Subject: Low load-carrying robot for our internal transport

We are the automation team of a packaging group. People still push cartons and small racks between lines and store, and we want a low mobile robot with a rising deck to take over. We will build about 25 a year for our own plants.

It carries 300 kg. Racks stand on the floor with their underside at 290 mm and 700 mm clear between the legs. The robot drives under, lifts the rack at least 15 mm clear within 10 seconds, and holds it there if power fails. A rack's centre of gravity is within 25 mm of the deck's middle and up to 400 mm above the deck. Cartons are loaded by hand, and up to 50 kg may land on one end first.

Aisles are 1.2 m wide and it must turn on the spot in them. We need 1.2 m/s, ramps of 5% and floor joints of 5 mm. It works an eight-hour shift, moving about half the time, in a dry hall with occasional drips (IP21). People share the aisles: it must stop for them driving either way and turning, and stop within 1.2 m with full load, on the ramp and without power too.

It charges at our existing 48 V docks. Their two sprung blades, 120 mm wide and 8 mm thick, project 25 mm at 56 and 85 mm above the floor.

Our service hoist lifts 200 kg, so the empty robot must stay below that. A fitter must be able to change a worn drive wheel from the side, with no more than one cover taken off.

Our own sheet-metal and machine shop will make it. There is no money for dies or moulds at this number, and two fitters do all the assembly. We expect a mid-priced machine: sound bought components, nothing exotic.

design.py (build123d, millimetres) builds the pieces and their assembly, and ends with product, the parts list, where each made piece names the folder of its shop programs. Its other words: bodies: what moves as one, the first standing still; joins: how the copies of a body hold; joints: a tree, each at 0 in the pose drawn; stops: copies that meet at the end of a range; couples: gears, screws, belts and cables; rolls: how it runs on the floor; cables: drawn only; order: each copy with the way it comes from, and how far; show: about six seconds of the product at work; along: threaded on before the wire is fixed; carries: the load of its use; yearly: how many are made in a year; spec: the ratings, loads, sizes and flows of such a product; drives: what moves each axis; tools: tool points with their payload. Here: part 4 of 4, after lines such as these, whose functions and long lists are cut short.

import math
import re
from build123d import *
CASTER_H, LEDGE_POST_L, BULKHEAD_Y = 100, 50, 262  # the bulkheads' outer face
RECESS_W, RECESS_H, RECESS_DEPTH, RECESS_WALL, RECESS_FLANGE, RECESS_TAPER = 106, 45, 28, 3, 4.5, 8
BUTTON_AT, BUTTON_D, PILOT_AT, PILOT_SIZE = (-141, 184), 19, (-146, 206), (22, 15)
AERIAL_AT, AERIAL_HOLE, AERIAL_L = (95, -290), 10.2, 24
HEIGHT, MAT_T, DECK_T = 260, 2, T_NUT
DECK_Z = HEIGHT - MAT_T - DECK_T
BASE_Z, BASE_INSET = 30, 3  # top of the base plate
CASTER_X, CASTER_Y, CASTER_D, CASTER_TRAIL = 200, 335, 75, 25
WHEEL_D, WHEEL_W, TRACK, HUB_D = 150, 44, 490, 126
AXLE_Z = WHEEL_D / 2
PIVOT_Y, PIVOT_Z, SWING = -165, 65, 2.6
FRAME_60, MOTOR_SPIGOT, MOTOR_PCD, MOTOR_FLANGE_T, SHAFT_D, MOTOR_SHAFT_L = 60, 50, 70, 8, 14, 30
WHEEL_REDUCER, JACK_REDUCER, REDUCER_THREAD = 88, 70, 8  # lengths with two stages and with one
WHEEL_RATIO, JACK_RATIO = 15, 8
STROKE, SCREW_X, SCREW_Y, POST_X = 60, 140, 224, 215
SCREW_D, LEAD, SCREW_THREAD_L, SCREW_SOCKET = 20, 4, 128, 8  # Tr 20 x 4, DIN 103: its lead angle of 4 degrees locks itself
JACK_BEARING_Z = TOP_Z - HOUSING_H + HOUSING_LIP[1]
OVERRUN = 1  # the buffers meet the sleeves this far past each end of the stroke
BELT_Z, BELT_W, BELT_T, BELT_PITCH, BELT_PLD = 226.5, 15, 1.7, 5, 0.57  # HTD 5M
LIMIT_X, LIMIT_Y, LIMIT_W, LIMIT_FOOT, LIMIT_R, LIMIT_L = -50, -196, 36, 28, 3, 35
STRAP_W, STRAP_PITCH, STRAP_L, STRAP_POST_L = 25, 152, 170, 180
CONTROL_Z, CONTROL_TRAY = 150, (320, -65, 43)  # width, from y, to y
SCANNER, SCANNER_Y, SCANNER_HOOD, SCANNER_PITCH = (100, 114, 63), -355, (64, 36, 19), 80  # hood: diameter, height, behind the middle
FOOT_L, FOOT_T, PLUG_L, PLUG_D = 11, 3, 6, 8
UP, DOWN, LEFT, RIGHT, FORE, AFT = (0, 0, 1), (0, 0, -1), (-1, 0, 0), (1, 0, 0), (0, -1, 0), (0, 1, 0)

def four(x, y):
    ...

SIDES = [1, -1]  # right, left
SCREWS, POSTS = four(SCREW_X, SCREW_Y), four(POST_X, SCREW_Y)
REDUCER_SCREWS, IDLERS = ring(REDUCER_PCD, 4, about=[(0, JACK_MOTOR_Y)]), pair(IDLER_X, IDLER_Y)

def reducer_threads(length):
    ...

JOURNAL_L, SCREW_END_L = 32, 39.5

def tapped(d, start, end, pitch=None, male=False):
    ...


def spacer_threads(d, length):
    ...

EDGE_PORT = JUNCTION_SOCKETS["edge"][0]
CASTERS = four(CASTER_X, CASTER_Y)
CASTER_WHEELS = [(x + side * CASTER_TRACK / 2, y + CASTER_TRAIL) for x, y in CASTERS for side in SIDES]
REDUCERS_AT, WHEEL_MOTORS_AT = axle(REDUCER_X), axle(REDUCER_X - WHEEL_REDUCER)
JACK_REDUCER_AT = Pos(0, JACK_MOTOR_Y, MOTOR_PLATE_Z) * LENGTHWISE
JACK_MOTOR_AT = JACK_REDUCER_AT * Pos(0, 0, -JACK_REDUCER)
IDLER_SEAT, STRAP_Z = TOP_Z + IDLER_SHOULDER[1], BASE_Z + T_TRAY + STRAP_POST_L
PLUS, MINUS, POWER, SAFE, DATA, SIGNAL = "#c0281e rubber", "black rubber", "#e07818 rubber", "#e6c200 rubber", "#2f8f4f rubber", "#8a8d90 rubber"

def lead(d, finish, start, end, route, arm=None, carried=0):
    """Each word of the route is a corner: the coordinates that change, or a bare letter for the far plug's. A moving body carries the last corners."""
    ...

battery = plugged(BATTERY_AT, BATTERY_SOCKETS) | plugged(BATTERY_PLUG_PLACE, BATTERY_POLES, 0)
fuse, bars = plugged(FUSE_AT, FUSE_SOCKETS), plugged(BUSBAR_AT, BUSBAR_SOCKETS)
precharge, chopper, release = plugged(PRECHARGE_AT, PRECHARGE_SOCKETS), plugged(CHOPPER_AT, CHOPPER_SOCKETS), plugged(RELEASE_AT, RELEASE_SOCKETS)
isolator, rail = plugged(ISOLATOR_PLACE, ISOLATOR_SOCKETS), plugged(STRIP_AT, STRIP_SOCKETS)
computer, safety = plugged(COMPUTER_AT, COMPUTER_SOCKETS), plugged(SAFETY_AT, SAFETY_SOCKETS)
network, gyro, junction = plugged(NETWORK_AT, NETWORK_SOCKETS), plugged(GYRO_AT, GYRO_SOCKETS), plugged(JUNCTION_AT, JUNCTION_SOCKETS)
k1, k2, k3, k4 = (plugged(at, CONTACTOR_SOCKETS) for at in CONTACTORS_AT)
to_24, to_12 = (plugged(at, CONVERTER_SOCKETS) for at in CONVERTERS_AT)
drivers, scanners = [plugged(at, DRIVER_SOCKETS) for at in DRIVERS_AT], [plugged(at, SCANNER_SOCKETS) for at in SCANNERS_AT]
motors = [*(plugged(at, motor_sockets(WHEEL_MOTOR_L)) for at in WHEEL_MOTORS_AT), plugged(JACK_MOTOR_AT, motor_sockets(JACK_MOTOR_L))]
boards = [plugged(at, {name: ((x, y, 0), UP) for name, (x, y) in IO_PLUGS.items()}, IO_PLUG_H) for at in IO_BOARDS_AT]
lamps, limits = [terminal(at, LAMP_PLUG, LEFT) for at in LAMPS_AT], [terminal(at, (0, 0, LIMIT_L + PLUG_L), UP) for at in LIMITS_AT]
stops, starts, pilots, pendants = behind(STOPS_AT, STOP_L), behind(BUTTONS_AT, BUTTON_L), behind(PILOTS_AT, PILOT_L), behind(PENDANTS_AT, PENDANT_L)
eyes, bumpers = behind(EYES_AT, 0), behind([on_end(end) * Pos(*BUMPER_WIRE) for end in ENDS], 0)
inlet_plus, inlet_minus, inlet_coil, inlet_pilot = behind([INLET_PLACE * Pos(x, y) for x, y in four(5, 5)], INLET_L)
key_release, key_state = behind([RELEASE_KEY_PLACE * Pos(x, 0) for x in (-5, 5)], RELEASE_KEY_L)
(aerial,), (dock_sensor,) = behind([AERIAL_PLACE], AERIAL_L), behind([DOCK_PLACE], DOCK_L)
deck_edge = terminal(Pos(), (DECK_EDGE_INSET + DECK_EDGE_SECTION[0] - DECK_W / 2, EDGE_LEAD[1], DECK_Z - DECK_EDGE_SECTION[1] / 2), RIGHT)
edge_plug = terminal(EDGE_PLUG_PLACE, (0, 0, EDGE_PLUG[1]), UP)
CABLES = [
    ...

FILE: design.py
    # 24 V and 12 V
    lead(5, MINUS, bars["conv24"], to_24["in"], "z80 x-25z105 y-130 xy-190 z60 y-260 y-285z85 y"),
    lead(5, MINUS, bars["conv12"], to_12["in"], "z85 x-55y-125 y-155 y-175z y-290 yz90 x"),
    lead(5, MINUS, to_24["out"], rail["supply"], "z90 x0 x25z66 y-185 x135 z200 y-70 xy"),
    lead(4, MINUS, to_12["out"], computer["supply"], "z85 x-45 x-65z66 y-105 z135 xy-70 z"),
    lead(4, MINUS, rail["safety"], safety["supply"], "z200 y-65 z170 x115 x85z x"),
    lead(4, MINUS, rail["network"], network["supply"], "z195 x165y50 y190 x20 z60 y x0z80 x"),
    lead(3, SIGNAL, rail["pilot1"], pilots[0], "z200 y x145 x170z"),
    lead(3, SIGNAL, rail["pilot2"], pilots[1], "z195 y-60 z160 x80 x60y-80 x-175 z y"),
    # stop circuit
    lead(4, SAFE, safety["stop1"], stops[0], "y-65 x130 yz"),
    lead(4, SAFE, safety["stop2"], stops[1], "y-55 y-65z190 y-90 x-45 x-75z x-145 y"),
    lead(4, SAFE, safety["start1"], starts[0], "y-55 y-65z y"),
    lead(4, SAFE, safety["start2"], starts[1], "y-55 y-65z170 y-90 x-50 x-65z x-235 y"),
    lead(4, SAFE, safety["bumper1"], bumpers[0], "y-55 y-65z205 y-85 y-95z195 y-190 z65 y-405 x100 xz"),
    lead(4, SAFE, safety["bumper2"], bumpers[1], "y-55 y-75z200 x-160 y60 y195z65 x-100 y405 xz"),
    lead(5, SAFE, safety["scanner1"], scanners[0]["safety"], "y-55 x75y-90 y-190 z65 y-275 z y"),
    lead(5, SAFE, safety["scanner2"], scanners[1]["safety"], "y-70 x-130 x-165z160 y185 z55 x-80y270 z y"),
    lead(4, SAFE, safety["drive1"], drivers[0]["safety"], "y x60z145 x"),
    lead(4, SAFE, safety["drive2"], drivers[1]["safety"], "y-70 z130 x y"),
    lead(4, SAFE, safety["drive3"], drivers[2]["safety"], "y-70 x-75 y z140 xz110"),
    lead(4, SAFE, safety["k1"], k1["coil"], "y z115 xz90"),
    lead(4, SAFE, safety["k2"], k2["coil"], "y-90 z140 xz130 z115 yz85"),
    lead(4, SAFE, safety["k3"], k3["coil"], "y-135 xy-160 y-190 z65 y-280 z100 y"),
    lead(4, SAFE, safety["precharge"], precharge["coil"], "z225 y-50 y-100z175 x y-210z65 y-305 y-320z80 y"),
    lead(3, SAFE, safety["dock"], dock_sensor, "z220 y-50 y-70z200 z50 y-265 x y-285z"),
    lead(3, SAFE, safety["inlet"], inlet_pilot, "z220 x160 z190 y145z60 y180 x25y315 y340 xz"),
    lead(3, SAFE, safety["key"], key_state, "z225 x95y45 x150 x170z207 y185 z50 x60y295 x-10 xz"),
    lead(4, SAFE, safety["speed1"], motors[0]["speed"], "z225 y-40 y-75z190 z145 x10 y-55z125 z85 xz", "right arm", 5),
    lead(4, SAFE, safety["speed2"], motors[1]["speed"], "z225 x-10 y-75z170 z xy-55", "left arm", 2),
    lead(4, SAFE, safety["speed3"], motors[2]["speed"], "z225 x95y-70 z130 y-90z110 x55 yz"),
    lead(3, SAFE, safety["edge"], junction["safety"], "x-20 z210 x-215 y z140 x"),
    lead(3, SAFE, edge_plug, deck_edge, "z125 y z100 x-225 z", "lift", 2),
    # CAN, Ethernet, USB and aerial
    lead(4, DATA, computer["can"], drivers[1]["can_in"], "y-90 z125 x-145 xy-100 y"),
    lead(4, DATA, drivers[1]["can_out"], drivers[2]["can_in"], "z115 y-90z125 z150 y x"),
    lead(4, DATA, drivers[2]["can_out"], drivers[0]["can_in"], "z125 y-65 x105 xy-95 y"),
    lead(4, DATA, computer["battery"], battery["data"], "y-75 y-95z170 x150 x180z y"),
    lead(5, DATA, computer["scanner"], scanners[0]["data"], "y-115 x-40y-155 z65 y-270 x15 x85z y"),
    lead(5, DATA, network["scanner"], scanners[1]["data"], "z85 y270 x-30 z x-90 y"),
    lead(5, DATA, computer["network"], network["computer"], "y-70 x-125z145 x-165 y105 y185z x-55 y270 y290z85 y310 xy"),
    lead(3, MINUS, network["aerial"], aerial, "z100 y330 xy310 y280 z120 yz130"),
    lead(4, DATA, computer["safety"], safety["computer"], "y-75 x y-40z225 y"),
    lead(3, DATA, computer["gyro"], gyro["data"], "y-70 z135 x y"),
    lead(4, DATA, computer["pendant1"], pendants[0], "y-55 y-70z205 y-95 x-90 y25 x230 y70 y80z y"),
    lead(4, DATA, computer["pendant2"], pendants[1], "y-55 y-75z210 y-100 x-230 y65 y80z y"),
    # interface boards
    lead(3, SIGNAL, computer["bus"], rail["bus"], "y-60 x15z220 x65 xy10 z195 yz185"),
    lead(4, SIGNAL, rail["front"], boards[0]["trunk"], "z195 x105y-20 y0 y20z215 x y-185 z65 y-275 z140 y"),
    lead(4, SIGNAL, rail["rear"], boards[1]["trunk"], "z200 x170 y185 x80 z65 y275 z xz140 y"),
    lead(3, SIGNAL, boards[0]["lamp1"], lamps[0], "z155 x-160 x-170y x-200 x-210z"),
    lead(3, SIGNAL, boards[0]["lamp2"], lamps[1], "z y-420 x205 y-340 x"),
    lead(3, SIGNAL, boards[1]["lamp1"], lamps[2], "z155 x160 x170y x200 x210z"),
    lead(3, SIGNAL, boards[1]["lamp2"], lamps[3], "z y420 x-205 y340 x"),
    lead(3, SIGNAL, boards[0]["eye1"], eyes[0], "z153 y x"),
    lead(3, SIGNAL, boards[0]["eye2"], eyes[1], "z158 y x170 x185z153 x"),
    lead(3, SIGNAL, boards[1]["eye1"], eyes[2], "z140 y x"),
    lead(3, SIGNAL, boards[1]["eye2"], eyes[3], "z158 y z115 x"),
]

# ---------------------------------------------------------------- the product
def n(name, first=1, last=None):
    """Names of copies: n("Pin", 4) is Pin-1 to Pin-4, n("Pin", 5, 8) is Pin-5 to Pin-8."""
    return [f"{name}-{k}" for k in (range(first, last + 1) if last else range(1, first + 1))]


def share(name, count, k):
    """The k-th lot of that many copies, from 0."""
    return n(name, k * count + 1, (k + 1) * count)


def of(k, *names):
    return [f"{name}-{k + 1}" for name in names]


def joined(copies, others, how):
    others = others if isinstance(others, list) else [others] * len(copies)
    return [[a, b, how] for a, b in zip(copies, others)]


def step(copies, way, travel=60):
    return {"put": copies if isinstance(copies, list) else [copies], "from": way, "travel": travel}


def group(name, first, steps):
    return {"group": name, "steps": [{"put": first if isinstance(first, list) else [first]}, *steps]}


def made(name, material, finish, **more):
    return {name: {"folder": name.lower().replace(" ", "_"), "material": material, "finish": finish, **more}}


def bought(name, what, finish=None, grams=None, **more):
    return {name: {"bought": what, **({"finish": finish} if finish else {}), **({"grams": grams} if grams else {}), **more}}


def barrel(d, length, pitch=1):
    return [tapped(d, (0, 0, 0), (0, 0, -length), pitch, male=True)]


RED, WHITE, GREY, BLACK = "#d9140e paint", "#e4e4e0 paint", "dark grey paint", "black plastic"
STEEL, SHEET, ALUMINIUM, TRAY = "mild steel S235", "steel DC01", "aluminium 6061-T6", "aluminium 5052-H32"
WHEEL_MOTOR = "servo motor 48 V 400 W 3000 rpm 1.27 Nm, 60 mm frame, with 24 V spring-applied stopping brake 2.5 Nm for 1500 J a stop, and two-channel safety encoder"
JACK_MOTOR = "servo motor 48 V 200 W 3000 rpm 0.64 Nm, 60 mm frame, with 24 V spring-applied brake 1.5 Nm and two-channel safety encoder"
WHEEL_GEARBOX, JACK_GEARBOX = "planetary reducer 60 mm, two stages, 15:1, with lip seal", "planetary reducer 60 mm, one stage, 8:1, with lip seal"
LEAD_SCREW, CASTER = "lead screw Tr 20 x 4 with flanged bronze nut, DIN 103, self-locking, machined ends", "twin-wheel swivel plate caster 75, crowned polyurethane, 300 kg"
ISOLATOR, BEARING_6815, BEARING_7002 = "two-pole battery isolator switch 60 V 100 A, load-breaking, panel mounting", "ball bearing 6815-2RS C3 75 x 95 x 10", "angular-contact ball bearings 7002, matched pair 15 x 32 x 18"

PIECES = {}
for entry in [
    *(made(name, STEEL, GREY) for name in ("Base plate", "Bulkhead", "Front bulkhead", "Cable shelf", "Caster bridge", "Tray support", "Caster shield", "Corner web", "Right pivot web", "Left pivot web")),
    made("Top plate", STEEL, RED),
    made("Shell", SHEET, RED), made("Ledge", ALUMINIUM, RED), made("Rim half", ALUMINIUM, RED),
    *(made(name, SHEET, WHITE) for name in ("Front panel", "Rear panel", "Side panel", "Right window insert", "Left window insert")),
    *(made(name, "PA12", "#ececec plastic") for name in ("Right recess", "Left recess", "Isolator cup", "Bumper cap")),
    made("Rim cover", "stainless steel 304", "stainless steel"), made("Corner lens", "acrylic", "#8e9196 plastic"),
    made("Badge bezel", ALUMINIUM, "aluminium"), made("Badge lens", "acrylic", "#ee5566 plastic"),
    made("Charging block", "acetal (POM)", "#dedcd2 plastic"), made("Charging contact", "copper", "nickel"),
    made("Deck plate", ALUMINIUM, "black paint"), made("Deck mat", "rubber NBR", "#383b3d rubber"),
    *(made(name, STEEL, "zinc steel") for name in ("Swing arm", "Caster cheek", "Caster pad", "Lift beam", "Bearing retainer", "Motor plate", "Idler bar", "Limit bracket", "Battery strap", "Battery tray")),
    *(made(name, "steel C45", "blackened steel") for name in ("Wheel spindle", "Wheel hub", "Bearing spacer", "Drive cap", "Screw housing", "Guide sleeve", "Idler axle", "Deck cap")),
    made("Retainer shim", SHEET, "steel"), made("Pivot pin", "alloy steel 42CrMo4", "steel"), made("Guide post", "hardened shaft steel", "steel"),
    *(made(name, ALUMINIUM, "aluminium") for name in ("Pivot block", "Idler roller")),
    made("Belt guard", SHEET, "zinc steel"), made("Scanner lid", SHEET, RED), *(made(name, "PA12", BLACK) for name in ("Well grille", "Wheel guard", "Contact cover")),
    made("Control tray", TRAY, "aluminium"), made("End tray", TRAY, "aluminium"),
    made("Interface board", "FR4", "green plastic"), made("Lamp board", "FR4", "green plastic"),
    bought("Caster plate", CASTER, "zinc steel", 300), bought("Caster fork", CASTER, "zinc steel", 270), bought("Caster wheel", CASTER, "#b5482a plastic", 140),
    bought("Pivot bush", "flanged bronze bush 20 x 26 x 20, ISO 4379", "bronze", 45, material="phosphor bronze"),
    bought("Droop buffer", "rubber buffer 25 x 10 with M6 stud", "black rubber", 12, material="rubber NR", threads=barrel(6, 6)),
    bought("Tyre", "polyurethane tread 150 x 44 on a core of 126, 93 Shore A", "#b5482a plastic", 280),
    bought("Wheel bearing inner", BEARING_6815, "steel", 60), bought("Wheel bearing outer", BEARING_6815, "steel", 90),
    bought("Jack bearing inner", BEARING_7002, "steel", 24), bought("Jack bearing outer", BEARING_7002, "steel", 38),
    bought("Idler bearing inner", "BEARING 6001"), bought("Idler bearing outer", "BEARING 6001"),
    bought("Wheel motor stator", WHEEL_MOTOR, "black paint", 1000), bought("Wheel motor rotor", WHEEL_MOTOR, "steel", 400),
    bought("Wheel motor brake", WHEEL_MOTOR, "steel", 700), bought("Wheel motor encoder", WHEEL_MOTOR, BLACK, 80),
    bought("Jack motor stator", JACK_MOTOR, "black paint", 620), bought("Jack motor rotor", JACK_MOTOR, "steel", 280),
    bought("Jack motor brake", JACK_MOTOR, "steel", 420), bought("Jack motor encoder", JACK_MOTOR, BLACK, 80),
    bought("Wheel reducer case", WHEEL_GEARBOX, "aluminium", 700, threads=reducer_threads(WHEEL_REDUCER)),
    bought("Wheel reducer output", WHEEL_GEARBOX, "steel", 400), bought("Wheel reducer input", WHEEL_GEARBOX, "steel", 100),
    bought("Jack reducer case", JACK_GEARBOX, "aluminium", 560, threads=reducer_threads(JACK_REDUCER)),
    bought("Jack reducer output", JACK_GEARBOX, "steel", 250), bought("Jack reducer input", JACK_GEARBOX, "steel", 90),
    bought("Lead screw", LEAD_SCREW, "steel", 310, threads=[tapped(12, (0, 0, JOURNAL_L), (0, 0, SCREW_END_L), 1, male=True)]), bought("Lead nut", LEAD_SCREW, "bronze", 350, material="phosphor bronze"),
    bought("Screw pulley", "timing pulley HTD 5M, 50 teeth, 15 wide, keyed bore 15", "aluminium", 190),
    bought("Motor pulley", "timing pulley HTD 5M, 20 teeth, 15 wide, keyed bore 14", "steel", 70, threads=[tapped(4, (-SHAFT_D / 2, 0, BELT_W / 2), (-13, 0, BELT_W / 2))]),
    bought("Belt", "toothed belt HTD 2100-5M-15", "black rubber", 120, material="rubber CR"),
    bought("Pulley key", "parallel key DIN 6885 B 5 x 5 x 10", "steel", 2), bought("Circlip", "circlip DIN 472 32 x 1.2", "blackened steel", 2),
    bought("Guide bush", "wrapped plain bush 20 x 23 x 15, PTFE on bronze, ISO 3547", "bronze", 12, material="phosphor bronze"),
    bought("End buffer", "polyurethane buffer washer 30 x 19.4 x 4", "#d8a020 rubber", 2, material="TPU"),
    bought("Limit switch", "inductive proximity switch M12, 24 V, with lead", "nickel", 25, threads=[tapped(12, (0, 0, 0), (0, 0, LIMIT_L), 1, male=True)]),
    # 104 cells 21700 of 69 g, with their holders, board and case
    bought("Battery", "lithium-ion battery 48 V 40 Ah, 13S8P, one port, with fuse 80 A, protection board, thermistors and CAN", "#27508c paint", 11000),
    bought("Battery plug", "keyed two-pole battery plug 50 A", "#9a9ea3 plastic", 45),
    bought("Servo driver", "servo driver 48 V, 15 A rated, 45 A peak, CANopen, with STO, SS1, SLS and SDI, brake output and release input", "black paint", 400),
    bought("Contactor", "DC contactor 48 V 50 A, 24 V coil with suppressor, mirror contact", BLACK, 220),
    bought("Precharge relay", "precharge relay 48 V 2 A with 47 ohm resistor, 24 V coil", BLACK, 70),
    bought("Brake chopper", "brake chopper 48 V, 800 W for 2 s, with resistor and thermal cut-out", "aluminium", 300),
    bought("Brake release unit", "buffer and brake release supply 24 V 5 A, with cells 0.8 Ah, their charger, fuse and supply-failure contact", "#9a9ea3 plastic", 220),
    bought("Release switch", "key switch 22 mm, two contacts, 24 V", "nickel", 50, threads=barrel(22, 14)),
    bought("Dock sensor", "coded magnetic sensor M8, 24 V, range 20 mm", "nickel", 10, threads=barrel(8, 16, 1.25)),
    bought("Cable lug", "angled crimp lug 4 mm2 for M5, tinned copper", "nickel", 3, material="copper"),
    bought("Converter 24 V", "DC-DC converter 48 V to 24 V 8 A, with decoupling diode", "aluminium", 280), bought("Converter 12 V", "DC-DC converter 48 V to 12 V 6 A", "aluminium", 280),
    bought("Distribution block", "fused distribution block 48 V 100 A, three bars", "#c9c9c2 plastic", 260), bought("Main fuse", "fuse 58 V 50 A in its holder", BLACK, 70),
    bought("Network unit", "Ethernet switch with Wi-Fi client, 24 V 5 W", "#2f6f9f paint", 250), bought("Inertial sensor", "inertial sensor, six axes, USB 5 V", "#d9731a paint", 20),
    bought("Computer", "fanless industrial computer 12 V 25 W, with two LAN, CAN and RS-485", "aluminium", 900),
    bought("Safety controller", "safety controller 24 V, two channels, PL d, with speed and direction monitor for three encoders", "#e6c200 plastic", 350), bought("Terminal strip", "fused terminal strip 24 V 10 A", "#9a9ea3 plastic", 90),
    bought("Laser scanner", "safety laser scanner 24 V 4 W, 275 degrees, switched fields, with Ethernet", "#0b0b0c plastic", 800,
           threads=[tapped(5, (x, y, 0), (x, y, 10)) for x, y in four(SCANNER_PITCH / 2, SCANNER_PITCH / 2)]),
    bought("Photo sensor", "diffuse photoelectric sensor 24 V, 300 mm", BLACK, 20), bought("Aerial", "Wi-Fi puck aerial, M10 stud", BLACK, 40, threads=barrel(10, AERIAL_L)),
    bought("Stop button", "emergency stop button 22 mm, two NC contacts, 24 V", "#d4102a plastic", 45, threads=barrel(22, 14)),
    bought("Start button", "start and reset push button 19 mm, 24 V", "stainless steel", 25, threads=barrel(BUTTON_D, 14)),
    bought("Pilot lamp", "green LED pilot lamp 24 V, M8", "#5fae7c plastic", 6, threads=barrel(8, 12, 1.25)),
    bought("Pendant socket", "M12 panel socket, 8 poles, for the hand pendant", "nickel", 15, threads=barrel(12, 14)),
    bought("Charging inlet", "charging socket 58 V 20 A with pilot pins, 22 mm", BLACK, 35, threads=barrel(22, 14)),
    bought("Isolator knob", ISOLATOR, "#d4102a plastic", 20, threads=barrel(22, 12)),
    bought("Isolator body", ISOLATOR, BLACK, 130, threads=[tapped(22, (0, 0, -RECESS_WALL), (0, 0, -14), 1)]),
    bought("Ring nut", "ring nut M22 x 1", BLACK, 3, threads=[tapped(22, (0, 0, 0), (0, 0, 5), 1)]),
    bought("Button nut", "ring nut M19 x 1", "nickel", 5, threads=[tapped(BUTTON_D, (0, 0, 0), (0, 0, 5), 1)]),
    bought("Bumper", "safety edge 16 x 12, self-adhesive, 24 V, with 8k2 end resistor", "#26292a rubber", 160, material="rubber EPDM"),
    bought("Cable bush", "edge-protection profile, L-section, self-adhesive, cut to 485", "black rubber", 12, material="rubber EPDM"),
    bought("Drip kerb", "rubber strip 3 x 4, self-adhesive, cut to 1765", "black rubber", 25, material="rubber EPDM"),
    bought("Deck edge", "miniature safety edge 6 x 7 as a frame with moulded corners, self-adhesive, 24 V, with 8k2 end resistor, 2640 long", "black rubber", 95, material="rubber EPDM"),
    bought("Lead bush", "push-in cable bush for a hole of 15, bore 12", "black rubber", 2, material="TPU"),
    bought("Edge junction", "junction box with one M8 port and a cable gland, 24 V", "#e6c200 plastic", 30, threads=[tapped(8, EDGE_PORT, Vector(EDGE_PORT) + (0, 0, PLUG_L), 1, male=True)]),
    bought("Edge plug", "keyed M8 cable plug with coupling nut, IEC 61076-2-104", BLACK, 6, threads=[tapped(8, (0, 0, 0), (0, 0, PLUG_L + 1), 1)]),
    bought("Battery pad", "foam strip 25 x 10, self-adhesive, cut to 120", "black rubber", 5, material="foam"),
    bought("Strap post", "hexagon spacer M6 x 180, male and female", "zinc steel", 120, threads=spacer_threads(6, STRAP_POST_L)),
    bought("Tray post", "hexagon spacer M5 x 120, male and female", "zinc steel", 50, threads=spacer_threads(5, CONTROL_Z - BASE_Z)),
    bought("Ledge post", "hexagon spacer M6 x 50, male and female", "zinc steel", 32, threads=spacer_threads(6, LEDGE_POST_L)),
    bought("Carton", "carton 500 x 260 x 325", "#dcdce2 paint", 600, material="card", prop=True),
    bought("Insert stud", "STUD M4x12", RED), bought("Block stud", "STUD M4x25", WHITE), bought("Cup stud", "STUD M4x10", WHITE), bought("Ledge screw", "ISO10642 M6x25", RED),
    bought("Panel screw", "ISO7380 M4x6", "blackened steel"), bought("Cover screw", "ISO7380 M4x10", "blackened steel"), bought("Flap screw", "ISO7380 M5x8", RED),
    # Every screw of the wheels, arms, casters and jack goes in with medium threadlocker, which is no piece here
    *(bought(name, what) for what, names in {
        "ISO4762 M3x6": ["Board screw"], "ISO4762 M3x16": ["Sensor screw"], "ISO4762 M4x10": ["Unit screw"], "ISO4762 M5x8": ["Guard screw", "Lid screw"], "ISO4762 M5x10": ["Bracket screw", "Scanner screw"],
        "ISO4762 M5x12": ["Tray screw", "Bush screw"], "ISO4762 M5x16": ["Motor screw"], "ISO4762 M5x20": ["Retainer screw"], "ISO4762 M5x25": ["Housing screw"],
        "ISO4762 M6x10": ["Shell screw"], "ISO4762 M6x12": ["Strap screw"], "ISO4762 M6x16": ["Cap screw"], "ISO4762 M6x25": ["Lead nut screw"],
        "ISO4762 M6x30": ["Spindle screw"], "ISO4762 M8x12": ["Caster screw"], "ISO4762 M8x65": ["Pivot screw"], "ISO10642 M8x40": ["Post screw"], "ISO2338 6x16": ["Pivot dowel"],
        "ISO7380 M5x12": ["Wheel guard screw"], "ISO7380 M8x45": ["Idler screw"], "ISO4026 M4x5": ["Pulley set screw"], "ISO4026 M6x12": ["Pin set screw"],
        "ISO10642 M5x16": ["Reducer screw", "Motor plate screw"], "ISO10642 M6x16": ["Top plate screw", "Rim screw"], "ISO10642 M8x25": ["Deck screw"], "ISO4032 M4": ["Insert nut", "Block nut", "Cup nut"],
        "ISO4035 M8": ["Lamp nut", "Dock sensor nut"], "ISO4035 M10x1": ["Aerial nut"], "ISO4035 M12x1": ["Switch nut", "Socket nut", "Pulley nut"],
        "ISO10642 M4x12": ["Flank screw"], "STUD M5x12": ["Terminal stud"], "DIN137 M5": ["Terminal washer"], "ISO4032 M5": ["Terminal nut"],
        "ISO7089 M8": ["Idler washer"], "CLINCH M4": ["Tray nut", "Panel nut", "Flank nut"], "STANDOFF M3x8": ["Board standoff"], "STANDOFF M3x30": ["Lamp standoff"],
    }.items() for name in names),
]:
    PIECES.update(entry)

MOTOR_PARTS, REDUCER_PARTS = ("stator", "rotor", "brake", "encoder"), ("case", "output", "input")
BODIES, JOINTS, JOINS, COUPLES, STOPS, DRIVES = {"frame": ["Base plate-1"]}, [], [], [], [], []


def joint(name, on, at, axis, copies, kind="hinge", **more):
    """A joint, and the body of the same name that it moves."""
    BODIES[name] = copies
    JOINTS.append({"name": name, "type": kind, "on": on, "moves": name, "at": at, "axis": axis, **more})

def drive_steps(k):
    """One drive module, built on its arm."""
    out, inward, (arm,) = (SIDES[k], 0, 0), (-SIDES[k], 0, 0), of(k, "Swing arm")
    bearings = [of(2 * k + j, "Wheel bearing inner", "Wheel bearing outer") for j in (0, 1)]
    return [
        group(f"gear motor {k}", of(k, *(f"Wheel reducer {part}" for part in REDUCER_PARTS)), [
            step(of(k, *(f"Wheel motor {part}" for part in MOTOR_PARTS)), inward), step(share("Motor screw", 4, k), inward, 140)]),
        group(f"wheel {k}", of(k, "Wheel hub"), [step(of(k, "Tyre"), out), step(bearings[0], out), step(bearings[1], out)]),
        *(group(f"pivot {2 * k + j}", of(2 * k + j, "Pivot block"), [step(of(2 * k + j, "Pivot bush"), way)]) for j, way in enumerate((out, inward))),
        group(f"drive {k}", arm, [
            step(of(2 * k, "Caster cheek"), RIGHT, 20), step(of(2 * k + 1, "Caster cheek"), LEFT, 20), step(of(k, "Caster pad"), DOWN, 90),
            step(of(k, "Pivot pin"), out, 80), step(of(k, "Pin set screw"), UP, 30),
            step(of(k, "Wheel guard"), out, 80), step(share("Wheel guard screw", 2, k), out, 80),
            step(of(k, "Wheel spindle"), out), step(share("Spindle screw", 6, k), inward), step(f"@gear motor {k}", inward, 120), step(f"@wheel {k}", out, 80),
            step(of(k, "Retainer shim"), out), step(of(k, "Bearing retainer"), out), step(share("Retainer screw", 4, k), out), step(of(k, "Bearing spacer"), out),
            step(of(k, "Drive cap"), out), step(share("Cap screw", 6, k), out),
            step(f"@pivot {2 * k}", inward), step(f"@pivot {2 * k + 1}", out)]),
        step(f"@drive {k}", UP, 260)]


for k, hand in enumerate(("right", "left")):
    side, arm = SIDES[k], f"{hand} arm"
    joint(arm, "frame", (side * CASTER_X, PIVOT_Y, PIVOT_Z), RIGHT, range=[-SWING, SWING], copies=[
        *of(k, "Swing arm", "Caster pad", "Pivot pin", "Pin set screw", "Wheel guard", "Wheel spindle", "Retainer shim", "Bearing retainer"),
        *of(k, "Wheel reducer case", "Wheel motor stator", "Wheel motor brake", "Wheel motor encoder"),
        *share("Caster cheek", 2, k), *of(1 - k, "Caster plate"), *share("Caster screw", 4, 1 - k), *share("Wheel guard screw", 2, k),
        *share("Spindle screw", 6, k), *share("Retainer screw", 4, k), *share("Motor screw", 4, k), *share("Wheel bearing inner", 2, k)])
    joint(f"{hand} wheel", arm, (side * TRACK / 2, 0, AXLE_Z), RIGHT,
          [*of(k, "Wheel hub", "Tyre", "Bearing spacer", "Drive cap", "Wheel reducer output"), *share("Cap screw", 6, k), *share("Wheel bearing outer", 2, k)])
    joint(f"{hand} rotor", arm, WHEEL_MOTORS_AT[k].position, RIGHT, of(k, "Wheel motor rotor", "Wheel reducer input"))
    COUPLES.append({"follows": f"{hand} rotor", "drive": f"{hand} wheel", "ratio": WHEEL_RATIO, "between": of(k, "Wheel reducer input", "Wheel reducer output"), "unit": True})
    STOPS += [{"joint": arm, "at": at, "between": [*of(k, "Swing arm"), buffer]} for at, buffer in zip((SWING, -SWING), share("Droop buffer", 2, k))]
    # 1.27 N m rated and 3.8 peak, through 15:1 at 90%; 3000 rpm is 1.57 m/s
    DRIVES.append({"joint": f"{hand} wheel", "by": of(k, "Wheel motor stator", "Wheel motor rotor"), "rated": 17, "peak": 51, "speed": 1200, "brake": True})
    JOINS += [*(join for other in of(k, "Swing arm", "Caster pad") for join in joined(share("Caster cheek", 2, k), other, "weld")),  # MIG fillets
              [*of(k, "Pivot pin", "Swing arm"), "press"], *joined(share("Wheel bearing outer", 2, k), f"Wheel hub-{k + 1}", "press"),
              [*of(k, "Tyre", "Wheel hub"), "glue"]]  # a wheel maker casts the tread on the primed hub
for k, ((x, y), carrier) in enumerate(zip(CASTERS, ("left arm", "right arm", "frame", "frame"))):
    joint(f"caster {k + 1}", carrier, (x, y, CASTER_H), UP, of(k, "Caster fork"))
for k, (x, y) in enumerate(CASTER_WHEELS):
    joint(f"caster wheel {k + 1}", f"caster {k // 2 + 1}", (x, y, CASTER_D / 2), RIGHT, of(k, "Caster wheel"))
joint("lift", "frame", (0, 0, DECK_Z), UP, kind="slide", range=[-OVERRUN, STROKE + OVERRUN], copies=[
    "Deck plate-1", "Deck mat-1", "Deck edge-1", *n("Deck cap", 4), *n("Deck screw", 4), *n("Guide post", 4), *n("Post screw", 4), *n("End buffer", 8),
    *n("Lift beam", 2), *n("Lead nut", 4), *n("Lead nut screw", 16), *n("Carton", 2)])
STOPS += [{"joint": "lift", "at": at, "between": [buffer, "Guide sleeve-1"]} for at, buffer in ((-OVERRUN, "End buffer-5"), (STROKE + OVERRUN, "End buffer-1"))]
# The motor turns all four screws by one belt, and they raise the deck; here the screws follow the lift, and the belt is named at the first only
for k, (x, y) in enumerate(SCREWS):
    joint(f"screw {k + 1}", "frame", (x, y, JACK_BEARING_Z), UP, of(k, "Lead screw", "Pulley key", "Screw pulley", "Pulley nut", "Jack bearing inner"))
    COUPLES.append({"follows": f"screw {k + 1}", "drive": "lift", "ratio": -360 / LEAD, "between": of(k, "Lead screw", "Lead nut"), "unit": True})
joint("jack pulley", "frame", JACK_REDUCER_AT.position, UP, ["Jack reducer output-1", "Motor pulley-1", "Pulley set screw-1"])
joint("jack rotor", "frame", JACK_MOTOR_AT.position, UP, ["Jack motor rotor-1", "Jack reducer input-1"])
COUPLES += [{"follows": "jack pulley", "drive": "screw 1", "between": ["Motor pulley-1", "Screw pulley-1"], "belt": "Belt-1"},
            {"follows": "jack rotor", "drive": "jack pulley", "ratio": JACK_RATIO, "between": ["Jack reducer input-1", "Jack reducer output-1"], "unit": True}]
for k, (x, y) in enumerate(IDLERS):  # the belt isn't crossed: the idlers run on its back, and so turn the other way
    joint(f"idler {k + 1}", "frame", (x, y, IDLER_SEAT), UP, of(k, "Idler roller", "Idler bearing outer"))
    COUPLES.append({"follows": f"idler {k + 1}", "drive": "jack pulley", "between": [f"Idler roller-{k + 1}", "Motor pulley-1"], "belt": "Belt-1", "crossed": True})
# 3000 rpm through 8:1 and 2.5:1 turns the 4 mm screws at 150 rpm. With 31% in the screws and 90% before them the motor's rated torque lifts 5.6 kN; its driver limits the current to these forces.
# The screws hold the load by themselves, with or without the belt.
DRIVES.append({"joint": "lift", "by": ["Jack motor stator-1", "Jack motor rotor-1"], "rated": 5000, "peak": 7500, "speed": 10, "brake": True})

BULKHEADS, INSERTS = ["Front bulkhead-1", "Bulkhead-1"], ["Right window insert-1", "Left window insert-1"]
FRONT_STAYS, REAR_STAYS = [*n("Tray support", 4), "Right pivot web-1", "Left pivot web-1"], n("Caster bridge", 2) + n("Corner web", 2)
JOINS += [
    *joined([*BULKHEADS, *FRONT_STAYS, *REAR_STAYS, *n("Caster shield", 4)], "Base plate-1", "weld"),  # MIG fillets
    *joined([*FRONT_STAYS, "Cable shelf-1"], BULKHEADS[0], "weld"), *joined([*REAR_STAYS, "Cable shelf-2"], BULKHEADS[1], "weld"),
    *joined(n("Pivot dowel", 4), "Base plate-1", "press"), ["Battery plug-1", "Battery-1", "press"],
    *joined(n("Pivot bush", 4), n("Pivot block", 4), "press"), *joined(n("Guide bush", 8), 2 * n("Guide sleeve", 4), "press"),
    *joined(n("Circlip", 4), n("Screw housing", 4), "snap"),
    *joined(n("Idler bearing outer", 2), n("Idler roller", 2), "press"), *joined(n("End buffer", 8), 2 * n("Guide post", 4), "press"),
    ["Lead bush-1", "Top plate-1", "press"], *joined(n("Carton", 2), "Deck mat-1", "rests"),
    # Self-clinching nuts, studs and standoffs: the sheet flows into their undercut, which isn't drawn
    *joined(n("Panel nut", 20) + n("Insert stud", 8), "Shell-1", "press"), *joined(n("Tray nut", 6), "Control tray-1", "press"),
    *(join for k in (0, 1) for join in joined(share("Flank nut", 4, k), INSERTS[k], "press")),
    *joined(n("Block stud", 4), "Front panel-1", "press"), *joined(n("Cup stud", 2), "Rear panel-1", "press"), *joined(n("Terminal stud", 2), n("Charging contact", 2), "press"),
    *(join for k in (0, 1) for join in joined(share("Board standoff", 4, k) + share("Lamp standoff", 4, k), f"End tray-{k + 1}", "press")),
    # Contact adhesive under the mat, adhesive tape under the rest; their thickness is left out
    ["Deck mat-1", "Deck plate-1", "glue"], *joined(n("Cable bush", 2), BULKHEADS, "glue"), ["Drip kerb-1", "Top plate-1", "glue"], ["Battery pad-1", "Battery strap-1", "glue"],
    ["Deck edge-1", "Deck plate-1", "glue"], *joined(n("Corner lens", 4) + n("Well grille", 2) + n("Bumper", 2) + n("Bumper cap", 4), "Shell-1", "glue"),
    *joined(n("Badge bezel", 2) + n("Badge lens", 2), 2 * n("Side panel", 2), "glue"),
]


def flank_steps(k):
    """What the shell carries on one flank."""
    out, inward = (SIDES[k], 0, 0), (-SIDES[k], 0, 0)
    return [step(n("Panel nut", 9 + 6 * k, 14 + 6 * k), inward, 10), step(share("Insert stud", 4, k), out, 20), step(f"@insert {k}", inward, 30),
            step(("Right recess-1", "Left recess-1")[k], inward, 30), step(share("Insert nut", 2, k) + share("Insert nut", 2, k + 2), inward, 20),
            step(of(k, "Stop button", "Start button", "Pilot lamp", "Pendant socket"), out, 90), step(of(k, "Ring nut", "Button nut", "Lamp nut", "Socket nut"), inward)]


def end_steps(k):
    """The tray and the ledge of one end."""
    aerial = [step("Aerial-1", UP), step("Aerial nut-1", DOWN)] if k else []
    return [
        group(f"end tray {k}", of(k, "End tray"), [
            step(share("Board standoff", 4, k) + share("Lamp standoff", 4, k), DOWN), step(of(k, "Interface board") + share("Lamp board", 2, k), UP), step(share("Board screw", 8, k), UP),
            step(of(k, "Laser scanner"), UP), step(share("Scanner screw", 4, k), DOWN)]),
        step(f"@end tray {k}", UP, 160), step(share("Ledge post", 4, k), UP, 130), step(of(k, "Well grille"), UP),
        group(f"ledge {k}", of(k, "Ledge"), [step(share("Photo sensor", 2, k), UP), step(share("Sensor screw", 4, k), UP), *aerial]),
        step(f"@ledge {k}", UP, 100), step(share("Ledge screw", 4, k), UP, 80), step(share("Flap screw", 2, k), (FORE, AFT)[k], 30)]


def jack_steps():
    steps = [group(f"housing {k}", of(k, "Screw housing"), [step(of(k, "Jack bearing inner", "Jack bearing outer"), UP), step(of(k, "Circlip"), UP, 10)]) for k in range(4)]
    steps += [group(f"guide {k}", of(k, "Guide sleeve"), [step(of(k, "Guide bush"), DOWN, 20), step(of(k + 4, "Guide bush"), UP, 20)]) for k in range(4)]
    for k in (0, 1):
        steps += [group(f"beam {k}", of(k, "Lift beam"), [
            *(step(of(2 * k + j, "Lead screw", "Lead nut"), DOWN, 160) for j in (0, 1)), step(share("Lead nut screw", 8, k), DOWN),
            step(share("Guide post", 2, k), UP), step(share("Post screw", 2, k), DOWN), step(share("End buffer", 2, k), UP, 150)]),
            group(f"idler {k}", of(k, "Idler roller"), [step(of(k, "Idler bearing inner", "Idler bearing outer"), DOWN), step(of(k, "Idler axle"), DOWN)])]
    return [*steps,
            group("jack motor", [f"Jack reducer {part}-1" for part in REDUCER_PARTS], [step([f"Jack motor {part}-1" for part in MOTOR_PARTS], DOWN), step(share("Motor screw", 4, 2), DOWN, 120)]),
            group("limit switches", "Limit bracket-1", [step(n("Limit switch", 2), AFT), step(n("Switch nut", 2), FORE), step(n("Switch nut", 3, 4), AFT)]),
            group("jack drive", "Motor plate-1", [
                step("@limit switches", DOWN), step(n("Bracket screw", 2), DOWN, 15), step("@jack motor", DOWN), step(n("Reducer screw", 4), UP),
                step("Motor pulley-1", UP), step("Pulley set screw-1", FORE, 20), step("Idler bar-1", DOWN),
                step("@idler 0", UP), step("@idler 1", UP), step(n("Idler washer", 2), UP), step(n("Idler screw", 2), UP)]),
            group("jack", "Top plate-1", [
                step(["Drip kerb-1", "Lead bush-1"], UP), *(step(f"@housing {k}", DOWN) for k in range(4)), step(n("Housing screw", 16), DOWN),
                step("@beam 0", DOWN, 200), step("@beam 1", DOWN, 200),
                *(step(f"@guide {k}", UP, 80) for k in range(4)), step(n("Bush screw", 16), UP),  # each sleeve finds its place on its post
                step(n("Pulley key", 4), RIGHT, 6), step(n("Screw pulley", 4), UP), step(n("Pulley nut", 4), UP), step(n("End buffer", 5, 8), UP)]),
            step("@jack", UP, 260), step(n("Top plate screw", 8), UP),
            {"put": ["@jack drive"], "path": [(0, 22, 0), (0, 0, 230)]}, step(n("Motor plate screw", 4), UP),
            {"put": ["Belt-1"], "in_place": "threaded"}]  # laid over the pulleys from above while the idlers are slack


ORDER = [
    {"put": ["Base plate-1"]}, step(BULKHEADS, UP), step("Cable shelf-1", AFT, 20), step("Cable shelf-2", FORE, 20), step(FRONT_STAYS + REAR_STAYS, UP, 200), step(n("Caster shield", 4), UP, 100),
    step("Cable bush-1", AFT, 20), step("Cable bush-2", FORE, 20), step(n("Pivot dowel", 4), UP), step(n("Droop buffer", 4), UP),
    step([*n("Servo driver", 3), *n("Contactor", 4), *of(0, "Converter 24 V", "Converter 12 V", "Distribution block", "Main fuse", "Network unit", "Inertial sensor"),
          *of(0, "Precharge relay", "Brake chopper", "Brake release unit", "Edge junction")], UP, 200),
    step(n("Unit screw", 34), UP, 200),
    *drive_steps(0), *drive_steps(1), step(n("Pivot screw", 8), UP, 200),
    *(step(of(k, "Caster plate", "Caster fork") + share("Caster wheel", 2, k), DOWN, 120) for k in range(4)), step(n("Caster screw", 16), DOWN, 100),
    step("Battery tray-1", UP, 200), step(n("Strap post", 2) + n("Tray post", 4), UP, 200),
    group("controls", "Control tray-1", [step(n("Tray nut", 6), DOWN), step(of(0, "Computer", "Safety controller", "Terminal strip"), UP), step(n("Unit screw", 35, 40), UP)]),
    step("@controls", UP, 100), step(n("Tray screw", 4), UP, 80),
    *(group(f"insert {k}", INSERTS[k], [step(share("Flank nut", 4, k), DOWN, 10)]) for k in (0, 1)),
    group("shell", "Shell-1", [step(n("Panel nut", 4), AFT, 10), step(n("Panel nut", 5, 8), FORE, 10), *flank_steps(0), *flank_steps(1),
                               *(step(of(k, "Corner lens"), UP) for k in range(4))]),
    step("@shell", UP, 240), step(n("Shell screw", 4), UP, 220),
    step("Bumper-1", FORE, 120), step("Bumper-2", AFT, 120), step(n("Bumper cap", 2), RIGHT, 20), step(n("Bumper cap", 3, 4), LEFT, 20),
    *end_steps(0), *end_steps(1),
    *jack_steps(), step("Battery-1", UP, 230), step("Battery plug-1", RIGHT, 20),
    group("strap", "Battery strap-1", [step("Battery pad-1", DOWN)]), step("@strap", UP), step(n("Strap screw", 2), UP),
    step(["Belt guard-1", *n("Scanner lid", 2)], UP), step(n("Guard screw", 4) + n("Lid screw", 4), UP),
    step(n("Rim half", 2), UP), step(n("Rim screw", 12) + n("Flank screw", 8), UP), step(n("Rim cover", 2), UP), step(n("Cover screw", 4), UP),
    *(group(f"contact {k}", of(k, "Charging contact"), [step(of(k, "Terminal stud"), FORE), *(step(of(k, name), AFT) for name in ("Cable lug", "Terminal washer", "Terminal nut"))]) for k in (0, 1)),
    group("contact cover", "Contact cover-1", [step("Dock sensor-1", FORE), step("Dock sensor nut-1", AFT), step("@contact 0", FORE), step("@contact 1", FORE)]),
    group("front panel", "Front panel-1", [step(n("Block stud", 4), FORE), step("Charging block-1", AFT), step("@contact cover", AFT), step(n("Block nut", 4), AFT)]),
    step("@front panel", FORE), step(n("Panel screw", 4), FORE),
    group("rear panel", "Rear panel-1", [step(n("Cup stud", 2), AFT), step("Isolator cup-1", FORE), step(n("Cup nut", 2), FORE),
                                         step(["Isolator knob-1", "Charging inlet-1", "Release switch-1"], AFT), step(["Isolator body-1", *n("Ring nut", 3, 4)], FORE)]),
    step("@rear panel", AFT), step(n("Panel screw", 5, 8), AFT),
    group("deck", "Deck plate-1", [step("Deck edge-1", DOWN), step("Deck mat-1", UP)]), step("@deck", UP), step(n("Deck cap", 4), UP), step(n("Deck screw", 4), UP),
    {"put": ["Edge plug-1"], "path": [(0, 0, 10), (-60, 0, 0)]},  # lowered through its bush as the deck goes on, and plugged in through the left service opening
    *(s for k, out in enumerate((RIGHT, LEFT)) for s in (
        step(of(k, "Side panel"), out), step(n("Panel screw", 9 + 6 * k, 14 + 6 * k), out), step(of(k, "Badge bezel"), out), step(of(k, "Badge lens"), out))),
    step(n("Carton", 2), UP),
]

product = {
    "name": "IGR-AMR load carrier, 300 kg",
    "yearly": 25,
    "pieces": PIECES,
    "bodies": BODIES,
    "joins": JOINS,
    "joints": JOINTS,
    "stops": STOPS,
    "couples": COUPLES,
    "drives": DRIVES,
    "tools": [{"on": "Deck plate-1", "at": (0, 0, HEIGHT), "payload_kg": 300}],
    "rolls": {"along": FORE, "wheels": [["right wheel", "Tyre-1"], ["left wheel", "Tyre-2"], *([f"caster wheel {k}", f"Caster wheel-{k}"] for k in range(1, 9))]},
    "cables": CABLES,
    "order": ORDER,
    "show": [{"move": {"roll": 400}, "seconds": 1.5}, {"move": {"lift": STROKE}, "seconds": 2, "steady": True}, {"light": True, "seconds": 0.5},
             {"move": {"roll": 900}, "seconds": 1.5}, {"move": {"lift": 0}, "seconds": 2, "steady": True}],
    "carries": [{"on": ["Deck mat-1"], "newtons": 2943}],
    "spec": {"size": [600, 880, None], "grams": 166000, "volts": 48, "ip": 21, "run_hours": 8},
}
